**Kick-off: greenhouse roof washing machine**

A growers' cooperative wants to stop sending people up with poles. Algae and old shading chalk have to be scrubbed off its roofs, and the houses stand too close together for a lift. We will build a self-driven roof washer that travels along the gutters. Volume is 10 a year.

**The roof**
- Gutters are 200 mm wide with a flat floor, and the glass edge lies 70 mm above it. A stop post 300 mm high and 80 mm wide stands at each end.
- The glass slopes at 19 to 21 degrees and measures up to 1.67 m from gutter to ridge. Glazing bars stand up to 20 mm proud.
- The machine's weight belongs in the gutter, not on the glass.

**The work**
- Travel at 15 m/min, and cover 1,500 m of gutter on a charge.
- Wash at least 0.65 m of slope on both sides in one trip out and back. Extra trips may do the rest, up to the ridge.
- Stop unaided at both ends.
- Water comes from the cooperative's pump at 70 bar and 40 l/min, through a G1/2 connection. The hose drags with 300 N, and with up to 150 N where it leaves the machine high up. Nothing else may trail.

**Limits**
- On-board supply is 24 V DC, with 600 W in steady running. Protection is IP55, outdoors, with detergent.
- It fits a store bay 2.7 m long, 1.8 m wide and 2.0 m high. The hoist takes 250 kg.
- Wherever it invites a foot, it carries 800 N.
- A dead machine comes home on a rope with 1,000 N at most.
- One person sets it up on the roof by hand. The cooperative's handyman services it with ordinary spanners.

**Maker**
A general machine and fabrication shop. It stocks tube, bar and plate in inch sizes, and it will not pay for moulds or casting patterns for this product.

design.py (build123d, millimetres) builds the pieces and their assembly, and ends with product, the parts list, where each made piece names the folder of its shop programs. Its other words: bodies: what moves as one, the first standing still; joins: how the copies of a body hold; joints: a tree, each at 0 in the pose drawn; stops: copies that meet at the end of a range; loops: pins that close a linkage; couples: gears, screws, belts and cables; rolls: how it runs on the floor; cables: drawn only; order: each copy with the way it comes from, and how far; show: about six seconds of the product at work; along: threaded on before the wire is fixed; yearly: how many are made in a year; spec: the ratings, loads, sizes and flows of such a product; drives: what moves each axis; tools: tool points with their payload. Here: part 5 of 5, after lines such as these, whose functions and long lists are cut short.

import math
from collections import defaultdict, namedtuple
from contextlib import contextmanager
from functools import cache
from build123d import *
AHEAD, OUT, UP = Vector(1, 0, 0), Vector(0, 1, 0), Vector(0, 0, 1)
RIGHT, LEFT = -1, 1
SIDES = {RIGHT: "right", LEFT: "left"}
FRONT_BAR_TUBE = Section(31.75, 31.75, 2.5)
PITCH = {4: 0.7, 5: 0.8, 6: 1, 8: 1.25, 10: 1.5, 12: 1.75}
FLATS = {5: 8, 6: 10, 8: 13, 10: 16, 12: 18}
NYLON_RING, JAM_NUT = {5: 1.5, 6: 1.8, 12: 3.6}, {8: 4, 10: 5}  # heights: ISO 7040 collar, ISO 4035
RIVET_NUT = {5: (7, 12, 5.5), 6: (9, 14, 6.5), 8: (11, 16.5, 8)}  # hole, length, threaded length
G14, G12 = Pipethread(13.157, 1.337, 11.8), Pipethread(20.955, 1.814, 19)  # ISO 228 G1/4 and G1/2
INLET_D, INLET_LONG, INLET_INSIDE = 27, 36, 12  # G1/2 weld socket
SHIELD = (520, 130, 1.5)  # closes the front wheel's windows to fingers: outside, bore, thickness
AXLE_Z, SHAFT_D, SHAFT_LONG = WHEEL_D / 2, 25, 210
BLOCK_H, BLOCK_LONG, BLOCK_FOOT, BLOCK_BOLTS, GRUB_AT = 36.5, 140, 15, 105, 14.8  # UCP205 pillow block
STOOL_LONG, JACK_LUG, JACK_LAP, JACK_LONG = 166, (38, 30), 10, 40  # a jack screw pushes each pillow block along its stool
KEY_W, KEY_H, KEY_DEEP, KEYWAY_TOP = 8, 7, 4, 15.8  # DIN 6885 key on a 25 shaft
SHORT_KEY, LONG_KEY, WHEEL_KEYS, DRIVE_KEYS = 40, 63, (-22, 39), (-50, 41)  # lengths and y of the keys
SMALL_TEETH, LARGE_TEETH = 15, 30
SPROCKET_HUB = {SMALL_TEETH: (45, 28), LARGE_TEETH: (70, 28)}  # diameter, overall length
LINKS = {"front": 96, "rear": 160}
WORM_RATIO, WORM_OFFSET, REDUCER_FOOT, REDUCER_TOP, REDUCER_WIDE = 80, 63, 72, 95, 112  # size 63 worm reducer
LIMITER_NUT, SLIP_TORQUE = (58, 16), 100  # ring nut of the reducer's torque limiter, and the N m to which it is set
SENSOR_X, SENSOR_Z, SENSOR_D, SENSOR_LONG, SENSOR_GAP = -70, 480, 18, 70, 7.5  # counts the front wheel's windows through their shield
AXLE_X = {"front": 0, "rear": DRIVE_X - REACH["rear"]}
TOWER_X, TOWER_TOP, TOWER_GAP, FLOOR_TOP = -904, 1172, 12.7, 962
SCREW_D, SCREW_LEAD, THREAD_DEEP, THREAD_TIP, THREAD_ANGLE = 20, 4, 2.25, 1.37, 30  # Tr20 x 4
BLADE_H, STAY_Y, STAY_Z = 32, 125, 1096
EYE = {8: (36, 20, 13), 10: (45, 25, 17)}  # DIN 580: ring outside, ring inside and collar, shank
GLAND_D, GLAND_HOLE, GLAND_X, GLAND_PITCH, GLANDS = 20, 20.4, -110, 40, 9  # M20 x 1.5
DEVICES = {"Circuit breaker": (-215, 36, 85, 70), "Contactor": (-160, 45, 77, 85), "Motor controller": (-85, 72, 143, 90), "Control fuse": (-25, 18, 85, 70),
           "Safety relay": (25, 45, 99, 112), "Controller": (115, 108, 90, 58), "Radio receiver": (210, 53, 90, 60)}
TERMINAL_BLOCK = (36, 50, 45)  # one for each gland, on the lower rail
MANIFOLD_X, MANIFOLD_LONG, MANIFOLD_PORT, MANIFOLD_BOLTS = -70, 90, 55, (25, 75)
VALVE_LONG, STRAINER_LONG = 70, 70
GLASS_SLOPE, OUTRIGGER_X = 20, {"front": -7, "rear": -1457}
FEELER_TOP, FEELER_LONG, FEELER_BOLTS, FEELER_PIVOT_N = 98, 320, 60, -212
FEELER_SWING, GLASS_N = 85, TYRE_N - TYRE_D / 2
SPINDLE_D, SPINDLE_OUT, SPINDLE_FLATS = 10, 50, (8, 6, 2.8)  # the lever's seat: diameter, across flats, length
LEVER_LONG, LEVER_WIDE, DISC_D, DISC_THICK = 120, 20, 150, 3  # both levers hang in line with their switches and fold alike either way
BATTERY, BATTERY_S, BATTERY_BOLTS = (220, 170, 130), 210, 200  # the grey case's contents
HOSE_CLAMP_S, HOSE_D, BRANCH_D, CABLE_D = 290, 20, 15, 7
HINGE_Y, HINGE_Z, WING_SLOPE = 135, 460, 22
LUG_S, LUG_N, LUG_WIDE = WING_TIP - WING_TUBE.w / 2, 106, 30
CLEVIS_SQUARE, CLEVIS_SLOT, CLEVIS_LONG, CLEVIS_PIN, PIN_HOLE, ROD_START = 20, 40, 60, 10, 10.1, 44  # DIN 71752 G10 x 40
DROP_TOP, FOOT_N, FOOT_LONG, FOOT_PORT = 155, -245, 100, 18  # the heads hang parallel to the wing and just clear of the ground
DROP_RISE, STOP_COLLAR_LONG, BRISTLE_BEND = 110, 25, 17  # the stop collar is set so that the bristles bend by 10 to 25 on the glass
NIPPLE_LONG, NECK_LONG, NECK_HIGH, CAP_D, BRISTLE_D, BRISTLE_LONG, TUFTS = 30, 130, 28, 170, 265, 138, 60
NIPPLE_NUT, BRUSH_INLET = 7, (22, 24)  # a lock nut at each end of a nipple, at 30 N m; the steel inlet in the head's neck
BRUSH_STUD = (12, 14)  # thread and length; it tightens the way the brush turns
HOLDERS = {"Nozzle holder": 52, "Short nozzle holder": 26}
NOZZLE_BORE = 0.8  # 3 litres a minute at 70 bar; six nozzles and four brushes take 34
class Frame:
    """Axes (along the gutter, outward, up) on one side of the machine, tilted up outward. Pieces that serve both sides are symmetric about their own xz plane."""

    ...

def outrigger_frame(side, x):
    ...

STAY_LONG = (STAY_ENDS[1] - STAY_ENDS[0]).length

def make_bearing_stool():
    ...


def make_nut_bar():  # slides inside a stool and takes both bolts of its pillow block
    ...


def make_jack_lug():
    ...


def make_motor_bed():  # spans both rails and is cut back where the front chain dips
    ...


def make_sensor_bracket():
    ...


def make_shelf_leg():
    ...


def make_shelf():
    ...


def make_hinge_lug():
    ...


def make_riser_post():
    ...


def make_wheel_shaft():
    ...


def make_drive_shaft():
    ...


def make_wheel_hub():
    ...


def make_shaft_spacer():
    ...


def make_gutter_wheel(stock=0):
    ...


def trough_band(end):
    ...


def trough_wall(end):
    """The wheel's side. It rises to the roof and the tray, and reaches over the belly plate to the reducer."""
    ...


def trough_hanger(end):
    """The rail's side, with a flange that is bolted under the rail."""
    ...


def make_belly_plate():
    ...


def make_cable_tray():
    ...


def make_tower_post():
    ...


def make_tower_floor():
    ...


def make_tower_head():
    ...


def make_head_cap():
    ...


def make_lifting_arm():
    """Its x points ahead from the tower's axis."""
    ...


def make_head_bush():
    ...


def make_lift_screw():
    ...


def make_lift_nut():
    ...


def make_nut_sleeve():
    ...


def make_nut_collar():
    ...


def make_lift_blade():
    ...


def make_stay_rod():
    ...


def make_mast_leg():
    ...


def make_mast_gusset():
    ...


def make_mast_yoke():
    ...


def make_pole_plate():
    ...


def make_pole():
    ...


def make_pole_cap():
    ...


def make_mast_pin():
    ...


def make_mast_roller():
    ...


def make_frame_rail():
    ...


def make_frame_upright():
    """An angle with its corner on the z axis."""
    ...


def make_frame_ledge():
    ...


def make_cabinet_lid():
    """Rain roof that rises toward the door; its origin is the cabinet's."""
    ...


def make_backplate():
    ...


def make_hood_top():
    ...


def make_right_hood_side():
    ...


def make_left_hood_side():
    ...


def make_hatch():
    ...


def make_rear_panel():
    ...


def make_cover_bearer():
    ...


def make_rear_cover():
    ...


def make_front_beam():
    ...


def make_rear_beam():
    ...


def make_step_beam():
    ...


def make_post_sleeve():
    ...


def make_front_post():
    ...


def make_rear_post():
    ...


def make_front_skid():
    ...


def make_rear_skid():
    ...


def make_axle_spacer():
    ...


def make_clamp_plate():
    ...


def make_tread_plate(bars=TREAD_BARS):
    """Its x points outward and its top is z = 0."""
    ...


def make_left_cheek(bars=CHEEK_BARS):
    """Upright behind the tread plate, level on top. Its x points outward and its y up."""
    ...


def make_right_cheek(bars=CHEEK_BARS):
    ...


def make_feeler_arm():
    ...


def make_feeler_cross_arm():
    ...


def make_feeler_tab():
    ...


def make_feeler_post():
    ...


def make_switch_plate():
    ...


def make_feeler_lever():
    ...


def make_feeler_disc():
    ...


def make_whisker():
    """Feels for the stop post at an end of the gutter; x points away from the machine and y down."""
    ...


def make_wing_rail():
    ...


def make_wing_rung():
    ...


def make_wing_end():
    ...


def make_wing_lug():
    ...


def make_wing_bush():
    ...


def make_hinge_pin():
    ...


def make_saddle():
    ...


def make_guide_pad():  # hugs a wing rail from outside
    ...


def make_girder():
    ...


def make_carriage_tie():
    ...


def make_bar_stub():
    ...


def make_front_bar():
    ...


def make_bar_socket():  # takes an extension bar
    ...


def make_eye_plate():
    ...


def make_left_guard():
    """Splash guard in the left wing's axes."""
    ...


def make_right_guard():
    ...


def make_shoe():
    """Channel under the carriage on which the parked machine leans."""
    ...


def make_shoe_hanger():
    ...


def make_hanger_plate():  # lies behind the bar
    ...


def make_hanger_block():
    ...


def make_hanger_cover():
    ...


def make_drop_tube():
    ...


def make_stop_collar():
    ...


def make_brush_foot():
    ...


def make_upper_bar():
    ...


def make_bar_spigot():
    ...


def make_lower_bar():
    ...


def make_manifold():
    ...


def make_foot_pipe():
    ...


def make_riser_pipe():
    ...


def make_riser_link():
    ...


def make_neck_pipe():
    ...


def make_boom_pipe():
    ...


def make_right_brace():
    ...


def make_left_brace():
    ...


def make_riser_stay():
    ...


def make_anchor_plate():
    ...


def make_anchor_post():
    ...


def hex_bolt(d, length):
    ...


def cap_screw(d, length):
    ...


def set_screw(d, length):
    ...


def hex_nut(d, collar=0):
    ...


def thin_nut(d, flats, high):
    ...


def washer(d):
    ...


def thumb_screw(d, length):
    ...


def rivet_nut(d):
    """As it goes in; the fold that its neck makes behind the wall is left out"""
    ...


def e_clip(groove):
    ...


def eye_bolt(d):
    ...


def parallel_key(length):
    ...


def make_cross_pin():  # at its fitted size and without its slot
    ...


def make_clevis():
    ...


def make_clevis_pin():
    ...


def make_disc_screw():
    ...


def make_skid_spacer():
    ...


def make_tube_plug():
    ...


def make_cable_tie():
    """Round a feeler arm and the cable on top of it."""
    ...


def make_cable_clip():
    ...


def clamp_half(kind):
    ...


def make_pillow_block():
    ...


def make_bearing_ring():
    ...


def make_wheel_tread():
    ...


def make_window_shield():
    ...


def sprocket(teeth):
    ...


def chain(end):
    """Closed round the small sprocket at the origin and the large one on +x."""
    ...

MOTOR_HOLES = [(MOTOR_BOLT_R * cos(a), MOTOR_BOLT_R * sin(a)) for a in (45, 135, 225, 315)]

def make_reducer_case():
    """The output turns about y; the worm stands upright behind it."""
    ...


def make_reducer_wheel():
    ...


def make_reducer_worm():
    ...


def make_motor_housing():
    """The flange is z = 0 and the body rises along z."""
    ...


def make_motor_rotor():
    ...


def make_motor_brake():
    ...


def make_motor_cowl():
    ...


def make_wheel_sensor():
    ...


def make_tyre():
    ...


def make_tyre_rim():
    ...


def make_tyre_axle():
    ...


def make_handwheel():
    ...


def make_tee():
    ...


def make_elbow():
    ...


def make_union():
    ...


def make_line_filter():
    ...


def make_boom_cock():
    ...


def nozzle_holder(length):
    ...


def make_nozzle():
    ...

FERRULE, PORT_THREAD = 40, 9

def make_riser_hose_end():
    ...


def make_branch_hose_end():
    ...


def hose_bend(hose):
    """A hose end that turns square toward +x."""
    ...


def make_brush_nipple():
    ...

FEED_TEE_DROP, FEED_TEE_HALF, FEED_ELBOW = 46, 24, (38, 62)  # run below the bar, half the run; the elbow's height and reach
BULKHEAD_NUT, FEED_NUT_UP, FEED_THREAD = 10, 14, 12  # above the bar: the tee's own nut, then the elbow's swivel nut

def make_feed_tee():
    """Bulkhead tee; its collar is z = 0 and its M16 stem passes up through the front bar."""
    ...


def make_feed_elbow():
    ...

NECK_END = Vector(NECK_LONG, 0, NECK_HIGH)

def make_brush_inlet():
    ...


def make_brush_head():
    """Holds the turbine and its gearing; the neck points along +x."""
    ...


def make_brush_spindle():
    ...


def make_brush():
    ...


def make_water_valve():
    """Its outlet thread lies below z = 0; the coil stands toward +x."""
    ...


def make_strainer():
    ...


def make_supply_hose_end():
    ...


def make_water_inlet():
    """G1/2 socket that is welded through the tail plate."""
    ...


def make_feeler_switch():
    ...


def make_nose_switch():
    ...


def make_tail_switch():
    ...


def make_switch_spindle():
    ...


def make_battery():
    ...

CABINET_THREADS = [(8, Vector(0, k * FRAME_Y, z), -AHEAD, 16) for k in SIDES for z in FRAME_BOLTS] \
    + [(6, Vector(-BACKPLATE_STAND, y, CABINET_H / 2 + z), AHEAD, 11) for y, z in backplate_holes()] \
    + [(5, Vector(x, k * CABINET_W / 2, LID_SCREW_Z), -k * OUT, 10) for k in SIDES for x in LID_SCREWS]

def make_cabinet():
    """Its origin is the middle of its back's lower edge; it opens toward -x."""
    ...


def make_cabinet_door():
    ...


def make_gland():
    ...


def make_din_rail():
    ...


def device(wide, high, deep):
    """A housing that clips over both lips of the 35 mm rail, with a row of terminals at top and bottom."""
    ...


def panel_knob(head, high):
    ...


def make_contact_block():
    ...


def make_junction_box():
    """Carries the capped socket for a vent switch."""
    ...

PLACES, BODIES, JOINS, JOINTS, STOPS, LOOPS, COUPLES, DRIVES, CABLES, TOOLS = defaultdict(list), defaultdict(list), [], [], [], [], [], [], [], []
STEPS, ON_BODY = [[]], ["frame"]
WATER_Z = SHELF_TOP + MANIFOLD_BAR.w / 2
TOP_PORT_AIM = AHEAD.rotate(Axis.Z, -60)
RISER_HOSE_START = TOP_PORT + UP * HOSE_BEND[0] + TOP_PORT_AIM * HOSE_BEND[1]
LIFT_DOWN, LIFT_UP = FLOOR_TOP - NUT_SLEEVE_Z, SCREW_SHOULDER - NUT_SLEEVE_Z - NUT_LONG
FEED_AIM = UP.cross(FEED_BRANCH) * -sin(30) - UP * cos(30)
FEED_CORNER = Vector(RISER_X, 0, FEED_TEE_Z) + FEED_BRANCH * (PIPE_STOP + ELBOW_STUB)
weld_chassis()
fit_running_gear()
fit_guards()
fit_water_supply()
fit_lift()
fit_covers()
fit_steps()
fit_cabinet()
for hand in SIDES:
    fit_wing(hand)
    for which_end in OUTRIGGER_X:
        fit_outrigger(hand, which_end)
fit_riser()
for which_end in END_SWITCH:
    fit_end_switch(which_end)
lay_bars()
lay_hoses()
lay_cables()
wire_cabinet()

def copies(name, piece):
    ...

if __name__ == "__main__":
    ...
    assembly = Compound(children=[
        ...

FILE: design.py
        *copies("Water inlet", make_water_inlet()),  # Water inlet
        *copies("Riser post", make_riser_post()),  # Riser post
        *copies("Motor bed", make_motor_bed()),  # Motor bed
        *copies("Sensor bracket", make_sensor_bracket()),  # Sensor bracket
        *copies("Bearing stool", make_bearing_stool()),  # Bearing stool
        *copies("Jack lug", make_jack_lug()),  # Jack lug
        *copies("Shelf leg", make_shelf_leg()),  # Shelf leg
        *copies("Hinge lug", make_hinge_lug()),  # Hinge lug
        *copies("Tower post", make_tower_post()),  # Tower post
        *copies("Mast leg", make_mast_leg()),  # Mast leg
        *copies("Cover bearer", make_cover_bearer()),  # Cover bearer
        *copies("Step beam", make_step_beam()),  # Step beam
        *copies("Front beam", make_front_beam()),  # Front beam
        *copies("Post sleeve", make_post_sleeve()),  # Post sleeve
        *copies("Clamp plate", make_clamp_plate()),  # Clamp plate
        *copies("Rear beam", make_rear_beam()),  # Rear beam
        *copies("Shelf", make_shelf()),  # Shelf
        *copies("Small weld nut", hex_nut(6)),  # Small weld nut
        *copies("Tower floor", make_tower_floor()),  # Tower floor
        *copies("Nut sleeve", make_nut_sleeve()),  # Nut sleeve
        *copies("Lift blade", make_lift_blade()),  # Lift blade
        *copies("Tower head", make_tower_head()),  # Tower head
        *copies("Head cap", make_head_cap()),  # Head cap
        *copies("Mast yoke", make_mast_yoke()),  # Mast yoke
        *copies("Mast gusset", make_mast_gusset()),  # Mast gusset
        *copies("Frame rail", make_frame_rail()),  # Frame rail
        *copies("Frame upright", make_frame_upright()),  # Frame upright
        *copies("Frame ledge", make_frame_ledge()),  # Frame ledge
        *copies("Wheel shaft", make_wheel_shaft()),  # Wheel shaft
        *copies("Key 40", parallel_key(SHORT_KEY)),  # Key 40
        *copies("Wheel hub", make_wheel_hub()),  # Wheel hub
        *copies("Set screw M6x12", set_screw(6, 12)),  # Set screw M6x12
        *copies("Gutter wheel", make_gutter_wheel()),  # Gutter wheel
        *copies("Wheel tread", make_wheel_tread()),  # Wheel tread
        *copies("Window shield", make_window_shield()),  # Window shield
        *copies("Bolt M8x30", hex_bolt(8, 30)),  # Bolt M8x30
        *copies("Shaft spacer", make_shaft_spacer()),  # Shaft spacer
        *copies("Wheel sprocket", sprocket(LARGE_TEETH)),  # Wheel sprocket
        *copies("Set screw M6x16", set_screw(6, 16)),  # Set screw M6x16
        *copies("Pillow block", make_pillow_block()),  # Pillow block
        *copies("Bearing ring", make_bearing_ring()),  # Bearing ring
        *copies("Set screw M6x6", set_screw(6, 6)),  # Set screw M6x6
        *copies("Nut bar", make_nut_bar()),  # Nut bar
        *copies("Washer M10", washer(10)),  # Washer M10
        *copies("Bolt M10x35", hex_bolt(10, 35)),  # Bolt M10x35
        *copies("Jam nut M8", thin_nut(8, FLATS[8], JAM_NUT[8])),  # Jam nut M8
        *copies("Bolt M8x40", hex_bolt(8, JACK_LONG)),  # Bolt M8x40
        *copies("Reducer case", make_reducer_case()),  # Reducer case
        *copies("Reducer wheel", make_reducer_wheel()),  # Reducer wheel
        *copies("Reducer worm", make_reducer_worm()),  # Reducer worm
        *copies("Motor rotor", make_motor_rotor()),  # Motor rotor
        *copies("Motor housing", make_motor_housing()),  # Motor housing
        *copies("Motor brake", make_motor_brake()),  # Motor brake
        *copies("Motor cowl", make_motor_cowl()),  # Motor cowl
        *copies("Bolt M6x20", hex_bolt(6, 20)),  # Bolt M6x20
        *copies("Drive shaft", make_drive_shaft()),  # Drive shaft
        *copies("Key 63", parallel_key(LONG_KEY)),  # Key 63
        *copies("Drive sprocket", sprocket(SMALL_TEETH)),  # Drive sprocket
        *copies("Set screw M6x8", set_screw(6, 8)),  # Set screw M6x8
        *copies("Bolt M8x20", hex_bolt(8, 20)),  # Bolt M8x20
        *copies("Front chain", chain("front")),  # Front chain
        *copies("Rear chain", chain("rear")),  # Rear chain
        *copies("Wheel sensor", make_wheel_sensor()),  # Wheel sensor
        *copies("Sensor nut", thin_nut(SENSOR_D, 24, 4)),  # Sensor nut
        *copies("Rivet nut M6", rivet_nut(6)),  # Rivet nut M6
        *copies("Front trough band", trough_band("front")),  # Front trough band
        *copies("Front trough wall", trough_wall("front")),  # Front trough wall
        *copies("Front trough hanger", trough_hanger("front")),  # Front trough hanger
        *copies("Bolt M6x16", hex_bolt(6, 16)),  # Bolt M6x16
        *copies("Rear trough band", trough_band("rear")),  # Rear trough band
        *copies("Rear trough wall", trough_wall("rear")),  # Rear trough wall
        *copies("Rear trough hanger", trough_hanger("rear")),  # Rear trough hanger
        *copies("Belly plate", make_belly_plate()),  # Belly plate
        *copies("Cable tray", make_cable_tray()),  # Cable tray
        *copies("Manifold", make_manifold()),  # Manifold
        *copies("Water valve", make_water_valve()),  # Water valve
        *copies("Supply hose end", make_supply_hose_end()),  # Supply hose end
        *copies("Branch hose bend", hose_bend(BRANCH_D)),  # Branch hose bend
        *copies("Main hose bend", hose_bend(HOSE_D)),  # Main hose bend
        *copies("Branch hose end", make_branch_hose_end()),  # Branch hose end
        *copies("Cap screw M5x50", cap_screw(5, 50)),  # Cap screw M5x50
        *copies("Lock nut M5", hex_nut(5, NYLON_RING[5])),  # Lock nut M5
        *copies("Rivet nut M5", rivet_nut(5)),  # Rivet nut M5
        *copies("Junction box", make_junction_box()),  # Junction box
        *copies("Cap screw M5x16", cap_screw(5, 16)),  # Cap screw M5x16
        *copies("Strainer", make_strainer()),  # Strainer
        *copies("Cap screw M5x12", cap_screw(5, 12)),  # Cap screw M5x12
        *copies("Eye M10", eye_bolt(10)),  # Eye M10
        *copies("Lift nut", make_lift_nut()),  # Lift nut
        *copies("Nut collar", make_nut_collar()),  # Nut collar
        *copies("Set screw M6x10", set_screw(6, 10)),  # Set screw M6x10
        *copies("Head bush", make_head_bush()),  # Head bush
        *copies("Washer M16", washer(16)),  # Washer M16
        *copies("Lift screw", make_lift_screw()),  # Lift screw
        *copies("Rear cover", make_rear_cover()),  # Rear cover
        *copies("Hood top", make_hood_top()),  # Hood top
        *copies("Right hood side", make_right_hood_side()),  # Right hood side
        *copies("Left hood side", make_left_hood_side()),  # Left hood side
        *copies("Anchor post", make_anchor_post()),  # Anchor post
        *copies("Hatch", make_hatch()),  # Hatch
        *copies("Rear panel", make_rear_panel()),  # Rear panel
        *copies("Bolt M6x12", hex_bolt(6, 12)),  # Bolt M6x12
        *copies("Handwheel", make_handwheel()),  # Handwheel
        *copies("Cross pin", make_cross_pin()),  # Cross pin
        *copies("Tread plate", make_tread_plate()),  # Tread plate
        *copies("Right cheek", make_right_cheek()),  # Right cheek
        *copies("Battery", make_battery()),  # Battery
        *copies("Left cheek", make_left_cheek()),  # Left cheek
        *copies("Cabinet", make_cabinet()),  # Cabinet
        *copies("Gland", make_gland()),  # Gland
        *copies("Gland nut", thin_nut(GLAND_D, 26, 5)),  # Gland nut
        *copies("Backplate", make_backplate()),  # Backplate
        *copies("DIN rail", make_din_rail()),  # DIN rail
        *copies("Circuit breaker", device(*DEVICES["Circuit breaker"][1:])),  # Circuit breaker
        *copies("Motor controller", device(*DEVICES["Motor controller"][1:])),  # Motor controller
        *copies("Control fuse", device(*DEVICES["Control fuse"][1:])),  # Control fuse
        *copies("Contactor", device(*DEVICES["Contactor"][1:])),  # Contactor
        *copies("Safety relay", device(*DEVICES["Safety relay"][1:])),  # Safety relay
        *copies("Controller", device(*DEVICES["Controller"][1:])),  # Controller
        *copies("Radio receiver", device(*DEVICES["Radio receiver"][1:])),  # Radio receiver
        *copies("Terminal block", device(*TERMINAL_BLOCK)),  # Terminal block
        *copies("Cap screw M6x12", cap_screw(6, 12)),  # Cap screw M6x12
        *copies("Cabinet door", make_cabinet_door()),  # Cabinet door
        *copies("Stop button", panel_knob(40, 39)),  # Stop button
        *copies("Stop button contacts", make_contact_block()),  # Stop button contacts
        *copies("Main switch", panel_knob(30, 34)),  # Main switch
        *copies("Main switch contacts", make_contact_block()),  # Main switch contacts
        *copies("Charging socket", panel_knob(26, 30)),  # Charging socket
        *copies("Charging socket contacts", make_contact_block()),  # Charging socket contacts
        *copies("Cabinet lid", make_cabinet_lid()),  # Cabinet lid
        *copies("Cap screw M5x10", cap_screw(5, 10)),  # Cap screw M5x10
        *copies("Bolt M8x16", hex_bolt(8, 16)),  # Bolt M8x16
        *copies("Rivet nut M8", rivet_nut(8)),  # Rivet nut M8
        *copies("Pole plate", make_pole_plate()),  # Pole plate
        *copies("Pole", make_pole()),  # Pole
        *copies("Pole cap", make_pole_cap()),  # Pole cap
        *copies("Mast pin", make_mast_pin()),  # Mast pin

        *copies("Mast roller", make_mast_roller()),  # Mast roller
        *copies("Cap screw M6x16", cap_screw(6, 16)),  # Cap screw M6x16
        *copies("Wing rail", make_wing_rail()),  # Wing rail
        *copies("Wing rung", make_wing_rung()),  # Wing rung
        *copies("Wing end", make_wing_end()),  # Wing end
        *copies("Wing lug", make_wing_lug()),  # Wing lug
        *copies("Girder", make_girder()),  # Girder
        *copies("Saddle", make_saddle()),  # Saddle
        *copies("Carriage tie", make_carriage_tie()),  # Carriage tie
        *copies("Bar stub", make_bar_stub()),  # Bar stub
        *copies("Front bar", make_front_bar()),  # Front bar
        *copies("Hanger plate", make_hanger_plate()),  # Hanger plate
        *copies("Eye plate", make_eye_plate()),  # Eye plate
        *copies("Bar socket", make_bar_socket()),  # Bar socket
        *copies("Jam nut M10", thin_nut(10, FLATS[10], JAM_NUT[10])),  # Jam nut M10
        *copies("Bolt M10x20", hex_bolt(10, 20)),  # Bolt M10x20
        *copies("Shoe hanger", make_shoe_hanger()),  # Shoe hanger
        *copies("Shoe", make_shoe()),  # Shoe
        *copies("Guide pad", make_guide_pad()),  # Guide pad
        *copies("Washer M6", washer(6)),  # Washer M6
        *copies("Right guard", make_right_guard()),  # Right guard
        *copies("Eye M8", eye_bolt(8)),  # Eye M8
        *copies("Thumb screw M10x60", thumb_screw(10, 60)),  # Thumb screw M10x60
        *copies("Wing bush", make_wing_bush()),  # Wing bush
        *copies("Hinge pin", make_hinge_pin()),  # Hinge pin
        *copies("E-clip 12", e_clip(12)),  # E-clip 12
        *copies("Stay rod", make_stay_rod()),  # Stay rod
        *copies("Nut M10", hex_nut(10)),  # Nut M10
        *copies("Clevis", make_clevis()),  # Clevis
        *copies("Clevis pin", make_clevis_pin()),  # Clevis pin
        *copies("E-clip 8", e_clip(8)),  # E-clip 8
        *copies("Lifting arm", make_lifting_arm()),  # Lifting arm
        *copies("Feed tee", make_feed_tee()),  # Feed tee
        *copies("Bulkhead nut", thin_nut(16, 24, BULKHEAD_NUT)),  # Bulkhead nut
        *copies("Feed elbow", make_feed_elbow()),  # Feed elbow
        *copies("Hanger block", make_hanger_block()),  # Hanger block
        *copies("Cap screw M8x70", cap_screw(8, 70)),  # Cap screw M8x70
        *copies("Brush foot", make_brush_foot()),  # Brush foot
        *copies("Drop tube", make_drop_tube()),  # Drop tube
        *copies("Stop collar", make_stop_collar()),  # Stop collar
        *copies("Thumb screw M6x16", thumb_screw(6, 16)),  # Thumb screw M6x16
        *copies("Brush nipple", make_brush_nipple()),  # Brush nipple
        *copies("Nipple nut", thin_nut(G14.d, 19, NIPPLE_NUT)),  # Nipple nut
        *copies("Brush head", make_brush_head()),  # Brush head
        *copies("Brush inlet", make_brush_inlet()),  # Brush inlet
        *copies("Brush spindle", make_brush_spindle()),  # Brush spindle
        *copies("Brush", make_brush()),  # Brush
        *copies("Hanger cover", make_hanger_cover()),  # Hanger cover
        *copies("Front post", make_front_post()),  # Front post
        *copies("Front skid", make_front_skid()),  # Front skid
        *copies("Feeler arm", make_feeler_arm()),  # Feeler arm
        *copies("Feeler cross arm", make_feeler_cross_arm()),  # Feeler cross arm
        *copies("Feeler tab", make_feeler_tab()),  # Feeler tab
        *copies("Axle spacer", make_axle_spacer()),  # Axle spacer
        *copies("Feeler post", make_feeler_post()),  # Feeler post
        *copies("Switch plate", make_switch_plate()),  # Switch plate
        *copies("Bolt M6x25", hex_bolt(6, 25)),  # Bolt M6x25
        *copies("Feeler switch", make_feeler_switch()),  # Feeler switch
        *copies("Switch spindle", make_switch_spindle()),  # Switch spindle
        *copies("Cap screw M5x45", cap_screw(5, 45)),  # Cap screw M5x45
        *copies("Feeler lever", make_feeler_lever()),  # Feeler lever
        *copies("Feeler disc", make_feeler_disc()),  # Feeler disc
        *copies("Disc screw", make_disc_screw()),  # Disc screw
        *copies("Nut M6", hex_nut(6)),  # Nut M6
        *copies("Washer M5", washer(5)),  # Washer M5
        *copies("Cable tie", make_cable_tie()),  # Cable tie
        *copies("Tube plug", make_tube_plug()),  # Tube plug
        *copies("Bolt M12x120", hex_bolt(12, 120)),  # Bolt M12x120
        *copies("Tyre axle", make_tyre_axle()),  # Tyre axle
        *copies("Tyre rim", make_tyre_rim()),  # Tyre rim
        *copies("Tyre", make_tyre()),  # Tyre
        *copies("Lock nut M12", hex_nut(12, NYLON_RING[12])),  # Lock nut M12
        *copies("Bolt M10x40", hex_bolt(10, 40)),  # Bolt M10x40
        *copies("Hose clamp half", clamp_half("hose")),  # Hose clamp half
        *copies("Cap screw M6x35", cap_screw(6, 35)),  # Cap screw M6x35
        *copies("Cable clip", make_cable_clip()),  # Cable clip
        *copies("Rear post", make_rear_post()),  # Rear post
        *copies("Rear skid", make_rear_skid()),  # Rear skid
        *copies("Skid spacer", make_skid_spacer()),  # Skid spacer
        *copies("Bolt M6x40", hex_bolt(6, 40)),  # Bolt M6x40
        *copies("Lock nut M6", hex_nut(6, NYLON_RING[6])),  # Lock nut M6
        *copies("Left guard", make_left_guard()),  # Left guard
        *copies("Pipe clamp half", clamp_half("pipe")),  # Pipe clamp half
        *copies("Foot pipe", make_foot_pipe()),  # Foot pipe
        *copies("Tee", make_tee()),  # Tee
        *copies("Elbow", make_elbow()),  # Elbow
        *copies("Short nozzle holder", nozzle_holder(HOLDERS["Short nozzle holder"])),  # Short nozzle holder
        *copies("Nozzle holder", nozzle_holder(HOLDERS["Nozzle holder"])),  # Nozzle holder
        *copies("Nozzle", make_nozzle()),  # Nozzle
        *copies("Line filter", make_line_filter()),  # Line filter
        *copies("Riser hose end", make_riser_hose_end()),  # Riser hose end
        *copies("Boom cock", make_boom_cock()),  # Boom cock
        *copies("Riser pipe", make_riser_pipe()),  # Riser pipe
        *copies("Union", make_union()),  # Union
        *copies("Riser link", make_riser_link()),  # Riser link
        *copies("Neck pipe", make_neck_pipe()),  # Neck pipe
        *copies("Boom pipe", make_boom_pipe()),  # Boom pipe
        *copies("Right brace", make_right_brace()),  # Right brace
        *copies("Left brace", make_left_brace()),  # Left brace
        *copies("Riser stay", make_riser_stay()),  # Riser stay
        *copies("Anchor plate", make_anchor_plate()),  # Anchor plate
        *copies("Nose switch", make_nose_switch()),  # Nose switch
        *copies("Tail switch", make_tail_switch()),  # Tail switch
        *copies("Whisker", make_whisker()),  # Whisker
        *copies("Lower bar", make_lower_bar()),  # Lower bar
        *copies("Upper bar", make_upper_bar()),  # Upper bar
        *copies("Bar spigot", make_bar_spigot()),  # Bar spigot
    ])


# ======== The product ========

STAINLESS, ALUMINIUM, ALUMINIUM_TUBE, ALUMINIUM_SHEET, ACETAL = "stainless steel 304", "aluminium 6061-T6", "aluminium 6063-T6", "aluminium 5052-H32", "acetal (POM)"
STEEL_LOOK, FITTING_LOOK = "stainless steel", "zinc steel"
MADE = {
    (STAINLESS, STEEL_LOOK): [
        "Right rail", "Left rail", "Nose plate", "Tail plate", "Riser post", "Motor bed", "Sensor bracket", "Bearing stool", "Shelf leg", "Shelf", "Hinge lug", "Tower post", "Tower floor", "Tower head",
        "Head cap", "Mast leg", "Mast yoke", "Mast pin", "Cover bearer", "Step beam", "Front beam", "Rear beam", "Post sleeve", "Clamp plate", "Nut sleeve", "Lift blade", "Lift screw", "Frame rail",
        "Frame upright", "Frame ledge", "Wheel shaft", "Drive shaft", "Manifold", "Rear cover", "Rear panel", "Hood top", "Right hood side", "Left hood side", "Anchor post", "Anchor plate", "Pole plate",
        "Pole", "Pole cap", "Hinge pin", "Girder", "Saddle", "Carriage tie", "Bar stub", "Front bar", "Eye plate", "Bar socket", "Shoe hanger", "Shoe", "Right guard", "Left guard", "Stay rod", "Brush foot",
        "Drop tube", "Front post", "Rear post", "Front skid", "Rear skid", "Feeler arm", "Feeler cross arm", "Feeler tab", "Feeler post", "Feeler lever", "Stop collar", "Switch plate", "Axle spacer", "Foot pipe",
        "Riser pipe", "Riser link", "Neck pipe", "Boom pipe", "Right brace", "Left brace", "Riser stay", "Upper bar", "Lower bar", "Bar spigot", "Hanger plate",
        "Front trough band", "Front trough wall", "Front trough hanger", "Rear trough band", "Rear trough wall", "Rear trough hanger",
        "Front chain roof", "Rear chain roof", "Front roof cheek", "Rear roof cheek", "Jack lug", "Nut bar", "Mast gusset", "Hatch", "Lifting arm"],
    (ALUMINIUM_TUBE, "aluminium"): ["Wing rail", "Wing rung"],
    (ALUMINIUM, "aluminium"): ["Wing end", "Wing lug", "Wheel hub", "Hanger block", "Shaft spacer"],
    (ALUMINIUM, "#35241f paint"): ["Gutter wheel"],
    (ALUMINIUM_SHEET, "aluminium"): ["Tread plate", "Right cheek", "Left cheek", "Backplate", "Cable tray", "Belly plate"],
    (ALUMINIUM_SHEET, "#e6e6e0 paint"): ["Cabinet lid"],
    (ACETAL, "#f0f0e8 plastic"): ["Mast roller", "Head bush", "Wing bush", "Whisker"],
    (ACETAL, "#ddd2b8 plastic"): ["Lift nut", "Nut collar"],
    (ACETAL, "#c9c0c2 plastic"): ["Feeler disc"],
    (ACETAL, "#1f6b4a plastic"): ["Hanger cover"],
    (ACETAL, "black plastic"): ["Guide pad"]}
STANDARDS = {"Bolt": "ISO4017", "Cap screw": "ISO4762", "Set screw": "ISO4026", "Nut": "ISO4032", "Lock nut": "ISO7040", "Jam nut": "ISO4035", "Washer": "ISO7089", "E-clip": "DIN6799"}
STANDARD = {name: {"bought": f"{STANDARDS[kind]} {size}", "finish": STEEL_LOOK} for name in PLACES for kind, _, size in [name.rpartition(" ")] if kind in STANDARDS and size[-1].isdigit()}


def thread(size, start, way, length, male=False):
    """The size is a metric diameter, a (diameter, pitch) or a pipe thread."""
    d, pitch = (size, PITCH[size]) if isinstance(size, int) else size[:2]
    return {"male": male, "d": d, "pitch": pitch, "from": list(Vector(start)), "to": list(Vector(start) + way * length)}


def bought(name, material, finish, grams, *threads):
    return {"bought": name, "material": material, "finish": finish, "grams": grams, **({"threads": list(threads)} if threads else {})}


def water_part(name, grams, *threads):
    return bought(name, "stainless steel 316", FITTING_LOOK, grams, *threads)


ORIGIN, M16, M18, M20, M22 = (0, 0, 0), (16, 1.5), (SENSOR_D, 1), (GLAND_D, 1.5), (22, 1)
BEARING_UNIT = "stainless pillow block UCP205 in a plastic housing, sealed"
REDUCER = f"worm reducer size {WORM_OFFSET} with torque limiter set to {SLIP_TORQUE} N m, {WORM_RATIO}:1, hollow shaft 25, input IEC 71 B14, with lip seals"
MOTOR = "brake motor IEC 71 B14, 24 V DC 0.37 kW 1370 rpm, IP66, spring brake 24 V 5 N m"
CASTOR = "ribbed wheel 200 x 50 with two stainless ball bearings, bore 12"
WASH_BRUSH = "water-driven brush head, turbine motor with gearing, 70 bar, 120 rpm, stainless inlet G1/4"
LIMIT_SWITCH = "limit switch EN 50041 with rotary head and spring return, 2 NC and 2 NO, 24 V, IP66"
ENCLOSURE = "polyester enclosure 650 x 400 x 240 with brass inserts and hinged, sealed door, IP66"
BUTTON_NAMES = {"Stop button": ("emergency stop button 22 mm, twist release, 2 NC", "red plastic"), "Main switch": ("main switch 22 mm, lockable, 2 poles, 24 V DC 40 A", "black plastic"),
                "Charging socket": ("panel socket 22 mm with cap, 2 poles, 24 V 16 A, IP68", "blue plastic")}
DEVICE_NAMES = {"Circuit breaker": ("circuit breaker 24 V DC 32 A, 2 poles", 240), "Contactor": ("contactor 24 V DC 40 A, coil 24 V", 380), "Control fuse": ("fuse holder for DIN rail with 4 A fuse", 60),
                "Motor controller": ("four-quadrant DC motor controller 24 V 30 A with brake output and undervoltage cut-off", 550),
                "Safety relay": ("configurable safety relay 24 V, 16 inputs, 4 contacts", 300), "Controller": ("small PLC 24 V, 12 inputs, 8 relay outputs", 300),
                "Radio receiver": ("safety radio receiver 24 V, 4 channels and a stop channel with two contacts", 250), "Terminal block": ("terminal block for DIN rail, 5 poles, 4 mm2", 45)}
BOUGHT = {
    "Weld nut": {"bought": "ISO4032 M10", "material": STAINLESS, "finish": STEEL_LOOK},
    "Small weld nut": {"bought": "ISO4032 M6", "material": STAINLESS, "finish": STEEL_LOOK},
    **{f"Eye M{d}": bought(f"eye bolt DIN580 M{d}, stainless A2", STAINLESS, STEEL_LOOK, grams, thread(d, ORIGIN, -UP, EYE[d][2], True)) for d, grams in ((8, 60), (10, 110))},
    **{f"Key {n}": bought(f"parallel key DIN6885 A {KEY_W} x {KEY_H} x {n}, stainless", STAINLESS, STEEL_LOOK, round(0.42 * n)) for n in (SHORT_KEY, LONG_KEY)},
    **{f"Rivet nut M{d}": bought(f"blind rivet nut M{d}, countersunk, stainless", STAINLESS, STEEL_LOOK, round(d * d / 10), thread(d, (0, 0, -length), UP, threaded)) for d, (_, length, threaded) in RIVET_NUT.items()},
    "Thumb screw M10x60": bought("knurled thumb screw M10 x 60, head 30, with a plastic thrust pad, stainless", STAINLESS, STEEL_LOOK, 95, thread(10, ORIGIN, -UP, 60, True)),
    "Thumb screw M6x16": bought("knurled thumb screw M6 x 16, head 20, stainless", STAINLESS, STEEL_LOOK, 22, thread(6, ORIGIN, -UP, 16, True)),
    "Skid spacer": bought("round spacer for M6, outside 10, stainless", STAINLESS, STEEL_LOOK, 10),
    "Cross pin": bought("slotted spring pin ISO 8752 5 x 36, stainless", STAINLESS, STEEL_LOOK, 4),
    "Clevis": bought("clevis DIN 71752 G10 x 40", STAINLESS, FITTING_LOOK, 110, thread(10, (0, 0, CLEVIS_SLOT), UP, CLEVIS_LONG - CLEVIS_SLOT)),
    "Clevis pin": bought("clevis pin 10 x 23 with clip groove", STAINLESS, STEEL_LOOK, 16),
    "Disc screw": bought("shoulder screw 8 with M6 thread", STAINLESS, STEEL_LOOK, 8, thread(6, (0, 0, -DISC_THICK - 0.4), -UP, 9.5, True)),
    "Tube plug": bought("ribbed plug for square tube 31.75", "LDPE", "#8c8c8c plastic", 5),
    "Cable tie": bought("cable tie 4.8 x 200", "PA6", "black plastic", 1), "Cable clip": bought("self-adhesive clip for cable 7", "PA6", "black plastic", 0.6),
    "Pipe clamp half": bought("pipe clamp half DIN 3015 for 12.7", "PP", "#9fd0da plastic", 12),
    "Hose clamp half": bought("pipe clamp half DIN 3015 for 20", "PP", "#8cc8dc plastic", 14),
    "Handwheel": bought("spoked handwheel DIN 950, 180, bore 16", "aluminium A356", "aluminium", 480),
    "Pillow block": bought(BEARING_UNIT, "PBT-GF30", "#e8e8e0 plastic", 260),
    "Bearing ring": bought(BEARING_UNIT, "stainless steel 420", STEEL_LOOK, 120, thread(6, (-SHAFT_D / 2, 0, GRUB_AT), -AHEAD, 4.3)),
    "Wheel tread": bought("rubber tread band 19 x 5", "rubber EPDM", "#2c2220 rubber", 200),
    "Window shield": bought(f"black ABS ring {SHIELD[0]} x {SHIELD[1]} x {SHIELD[2]}, cut to size", "ABS", "black plastic", 315),
    **{name: bought(f"sprocket 08B-1, {teeth} teeth, bore 25 with keyway, stainless", STAINLESS, STEEL_LOOK, grams,
                    thread(6, (KEYWAY_TOP, 0, SPROCKET_HUB[teeth][1] / 2), AHEAD, SPROCKET_HUB[teeth][0] / 2 - KEYWAY_TOP))
       for name, teeth, grams in (("Drive sprocket", SMALL_TEETH, 320), ("Wheel sprocket", LARGE_TEETH, 1150))},
    **{f"{end.title()} chain": bought(f"roller chain 08B-1, hardened steel with zinc flake coat, breaks at 18 kN, {links} pitches", "alloy steel 42CrMo4", FITTING_LOOK, round(links * 8.9)) for end, links in LINKS.items()},
    "Reducer case": bought(REDUCER, "aluminium A380", "#2f5c94 paint", 3400),
    "Reducer wheel": bought(REDUCER, "phosphor bronze", "steel", 2400), "Reducer worm": bought(REDUCER, "steel C45", "steel", 700),
    "Motor housing": bought(MOTOR, "aluminium A380", "#2f5c94 paint", 4500, *[thread(6, (x, y, 0), UP, 11) for x, y in MOTOR_HOLES]),
    "Motor rotor": bought(MOTOR, "steel C45", "steel", 1900), "Motor brake": bought(MOTOR, "steel C45", "blackened steel", 1100), "Motor cowl": bought(MOTOR, "steel DC01", "#2f5c94 paint", 350),
    "Wheel sensor": bought("inductive sensor M18, factor 1 for aluminium, 24 V PNP, 12 mm", STAINLESS, STEEL_LOOK, 70, thread(M18, ORIGIN, UP, SENSOR_LONG, True)),
    "Sensor nut": bought("thin nut M18 x 1", STAINLESS, STEEL_LOOK, 8, thread(M18, ORIGIN, UP, 4)),
    "Tyre": bought(CASTOR, "rubber", "#9597a2 rubber", 450), "Tyre rim": bought(CASTOR, "PP", "#26262a plastic", 180), "Tyre axle": bought(CASTOR, STAINLESS, STEEL_LOOK, 100),
    "Tee": water_part("cutting-ring tee for tube 12.7", 150), "Elbow": water_part("cutting-ring elbow with standpipe, 12.7", 90), "Union": water_part("cutting-ring union 12.7", 90),
    "Line filter": water_part("line filter with standpipe and cutting ring, 12.7, 100 bar", 210), "Boom cock": water_part("ball cock with standpipe and cutting ring, 12.7, 100 bar", 200),
    **{name: water_part(f"nozzle holder G1/4 x {length} with standpipe 12.7", round(1.7 * length), thread(G14, (0, 0, length), -UP, 11)) for name, length in HOLDERS.items()},
    "Nozzle": bought(f"flat fan nozzle G1/4, bore {NOZZLE_BORE}", "brass C360", "#8d5a48 paint", 18, thread(G14, ORIGIN, -UP, 9, True)),
    "Riser hose end": water_part("crimped hose elbow with standpipe 12.7", 100),
    "Branch hose end": water_part("crimped swivel hose end G1/4 for compact hose DN8", 55, thread(G14, ORIGIN, -UP, PORT_THREAD, True)),
    "Branch hose bend": water_part("crimped swivel hose end G1/4, 90 degrees, for compact hose DN8", 75, thread(G14, ORIGIN, -UP, PORT_THREAD, True)),
    "Main hose bend": water_part("crimped swivel hose end G1/4, 90 degrees, for hose DN10", 95, thread(G14, ORIGIN, -UP, PORT_THREAD, True)),
    "Supply hose end": water_part("crimped swivel hose end G1/2 for hose DN12", 110, thread(G12, ORIGIN, -UP, 12, True)),
    "Water inlet": water_part("weld socket G1/2, EN 10241", 65, thread(G12, ORIGIN, UP, INLET_LONG)),
    "Water valve": water_part("solenoid valve G1/2, 24 V 12 W, 100 bar", 750, thread(G12, ORIGIN, -UP, 12, True), thread(G12, (0, 0, VALVE_LONG), -UP, 14)),
    "Strainer": water_part("Y strainer G1/2, 100 bar", 350, thread(G12, ORIGIN, -UP, 12, True), thread(G12, (0, 0, STRAINER_LONG), -UP, 14)),
    "Feed tee": water_part("bulkhead tee M16 x 1.5 to two G1/4", 220, thread(M16, (0, 0, FRONT_BAR_TUBE.w - 6), UP, 6 + FEED_NUT_UP + FEED_THREAD, True),
                           *[thread(G14, (k * FEED_TEE_HALF, 0, -FEED_TEE_DROP), -k * AHEAD, 11) for k in (-1, 1)]),
    "Feed elbow": water_part("crimped hose bend with swivel nut M16 x 1.5, DN10", 130, thread(M16, ORIGIN, UP, FEED_THREAD)),
    "Bulkhead nut": water_part("bulkhead nut M16 x 1.5", 22, thread(M16, ORIGIN, UP, BULKHEAD_NUT)),
    "Brush nipple": water_part("adjustable hexagon nipple G1/4, ISO 1179-3", 40, *[thread(G14, (0, 0, NIPPLE_LONG * (1.5 + k / 2) / 3), UP * k, NIPPLE_LONG / 3 + PORT_THREAD, True) for k in (-1, 1)]),
    "Nipple nut": water_part("lock nut G1/4 with O-ring, ISO 1179-3", 10, thread(G14, ORIGIN, UP, NIPPLE_NUT)),
    "Brush head": bought(WASH_BRUSH, "PA6-GF30", "#2a2b30 plastic", 550), "Brush inlet": bought(WASH_BRUSH, STAINLESS, STEEL_LOOK, 60, thread(G14, NECK_END, -AHEAD, 11)),
    "Brush spindle": bought(WASH_BRUSH, STAINLESS, STEEL_LOOK, 110, thread(BRUSH_STUD[0], (0, 0, -1), -UP, BRUSH_STUD[1], True)),
    "Brush": bought(f"nylon cup brush {BRISTLE_D} with a brass M12 hub", "PA6", "#dcd6d0 plastic", 330, thread(BRUSH_STUD[0], (0, 0, -1), -UP, BRUSH_STUD[1])),
    **{name: bought(LIMIT_SWITCH, "zinc", "#5a6282 paint", 330) for name in ("Feeler switch", "Nose switch", "Tail switch")},
    "Switch spindle": bought(LIMIT_SWITCH, STAINLESS, STEEL_LOOK, 25, thread(5, (0, 0, SPINDLE_OUT + SPINDLE_FLATS[2]), -UP, 12)),
    "Battery": bought("lithium iron phosphate battery 12 V 30 Ah for series connection, with 40 A protection circuit, in a case with 40 A fuse, IP66", "ABS", "#9a9cab plastic", 4400, *[thread(6, (0, k * BATTERY_BOLTS / 2, 0), -UP, 12) for k in (-1, 1)]),
    "Cabinet": bought(ENCLOSURE, "PBT-GF30", "#c9ccc6 plastic", 6400, *[thread(*t) for t in CABINET_THREADS]),
    "Cabinet door": bought(ENCLOSURE, "PBT-GF30", "#c9ccc6 plastic", 2000),
    "Gland": bought("cable gland M20 x 1.5", "PA6", "#8c8c8c plastic", 12, thread(M20, ORIGIN, -UP, 9, True)),
    "Gland nut": bought("gland nut M20 x 1.5", "PA6", "#8c8c8c plastic", 1, thread(M20, ORIGIN, UP, 5)),
    "DIN rail": bought("mounting rail EN 60715 35 x 7.5, 540 long", "galvanised steel DX51D", FITTING_LOOK, 170),
    **{name: bought(sold_as, "PC-ABS V0", "#b9bcbf plastic", grams) for name, (sold_as, grams) in DEVICE_NAMES.items()},
    **{name: bought(sold_as, "PA6", finish, 40, thread(M22, ORIGIN, -UP, 16, True)) for name, (sold_as, finish) in BUTTON_NAMES.items()},
    **{f"{name} contacts": bought(sold_as, "PA6", "black plastic", 50, thread(M22, ORIGIN, UP, 14)) for name, (sold_as, _) in BUTTON_NAMES.items()},
    "Junction box": bought("junction box with a capped M12 socket, IP66", "ABS", "#d9d4b4 plastic", 180)}

PIECES = {**{name: {"folder": name.lower().replace(" ", "_"), "material": material, "finish": finish} for (material, finish), names in MADE.items() for name in names}, **STANDARD, **BOUGHT}
WATER_BAR = 70
BRUSHES = [drive["joint"] for drive in DRIVES if "brush" in drive["joint"]]

# At work the wings lie parallel to the glass, the collars hold the brushes on it, and it folds the feelers back.
WING_AT_WORK, ON_GLASS = Frame(LEFT, (TOWER_X, HINGE_Y, HINGE_Z), GLASS_SLOPE), outrigger_frame(LEFT, TOWER_X).point(0, 0, GLASS_N)
LUG_AT_WORK = WING_AT_WORK.point(0, LUG_S, LUG_N)
HANDWHEEL_AT_WORK = round(360 / SCREW_LEAD * (STAY_Z - LUG_AT_WORK.Z - math.sqrt(STAY_LONG ** 2 - (LUG_AT_WORK.Y - STAY_Y) ** 2)))
DROP_AT_WORK = round((ON_GLASS - WING_AT_WORK.origin).dot(WING_AT_WORK.way(UP)) - BRISTLE_BEND - FOOT_N + NECK_HIGH + BRISTLE_LONG)
FEELER_AT_WORK = round(math.degrees(math.acos((FEELER_PIVOT_N - GLASS_N - DISC_D / 2) / LEVER_LONG)))


def both_sides(name, value):
    return {f"{word} {name}": value for word in SIDES.values()}


def washing(turns, shaft):
    return {"travel": shaft, **{name: 360 * turns for name in BRUSHES}}


product = {
    "name": "V-shaped greenhouse roof washer",
    "yearly": 10,
    "pieces": PIECES,
    "bodies": dict(BODIES),
    "joins": JOINS,
    "joints": JOINTS,
    "stops": STOPS,
    "loops": LOOPS,
    "couples": COUPLES,
    "drives": DRIVES,
    "tools": TOOLS,
    "rolls": {"along": list(AHEAD), "wheels": [[f"{end} wheel", f"Wheel tread-{n}"] for n, end in enumerate(AXLE_X, 1)], "driven_by": "front wheel"},
    "cables": CABLES,
    "order": STEPS[0],
    "show": [{"move": {"handwheel": 360 * 16, **both_sides("drop", DROP_RISE), **both_sides("feeler", FEELER_AT_WORK)}, "seconds": 1},
             {"move": {"handwheel": HANDWHEEL_AT_WORK, **both_sides("drop", DROP_AT_WORK), **both_sides("collar", DROP_AT_WORK)}, "seconds": 0.7},
             {"move": washing(5, 260), "seconds": 1.9, "steady": True},
             {"move": {**both_sides("feeler", 0), "nose whisker": 25}, "seconds": 0.4},
             {"move": {"left carriage": 170, "right carriage": 70, **both_sides("feeler", -FEELER_AT_WORK), "nose whisker": 0}, "seconds": 0.6},
             {"move": washing(9, 0), "seconds": 1.6, "steady": True},
             {"move": {"tail whisker": 25, "second tail whisker": 25}, "seconds": 0.3}],
    "spec": {"grams": 190000,  # an estimate
             "volts": 24, "watts": 600, "ip": 55,
             "mates": [["Strainer-1", "G1/2"]],
             "work": [{"drive": "handwheel", "by": "hand", "out": "lift", "travel": LIFT_UP - LIFT_DOWN, "newtons": 200}],
             "loads": [{"on": "Eye M10-1", "newtons": 1000, "way": list(-AHEAD)},  # hauled home against the torque limiter; the hose drags with 300
                       {"on": "Lifting arm-1", "newtons": 1000, "way": list(UP)},  # half the machine on the crane
                       {"on": "Tread plate-1", "newtons": 800, "way": list(-UP)},
                       {"on": "Pole-1", "newtons": 150, "way": list(-AHEAD)},  # hose against the mast roller
                       *({"in": copy, "bar": WATER_BAR} for copy in ("Manifold-1", "Brush foot-1", "Riser pipe-1"))],
             "flows": [{"of": "water", "bar": WATER_BAR, "bore": 6, "in": list(FEED_CORNER + FEED_AIM * FERRULE), "out": list((PLACES["Nozzle"][2] * Pos(0, 0, 4)).position)},
                       {"of": "water", "bar": WATER_BAR, "bore": 6, "in": [MANIFOLD_X - VALVE_LONG - FERRULE + 5, 0, WATER_Z], "out": list(RISER_HOSE_START - TOP_PORT_AIM * 5)}]},
}
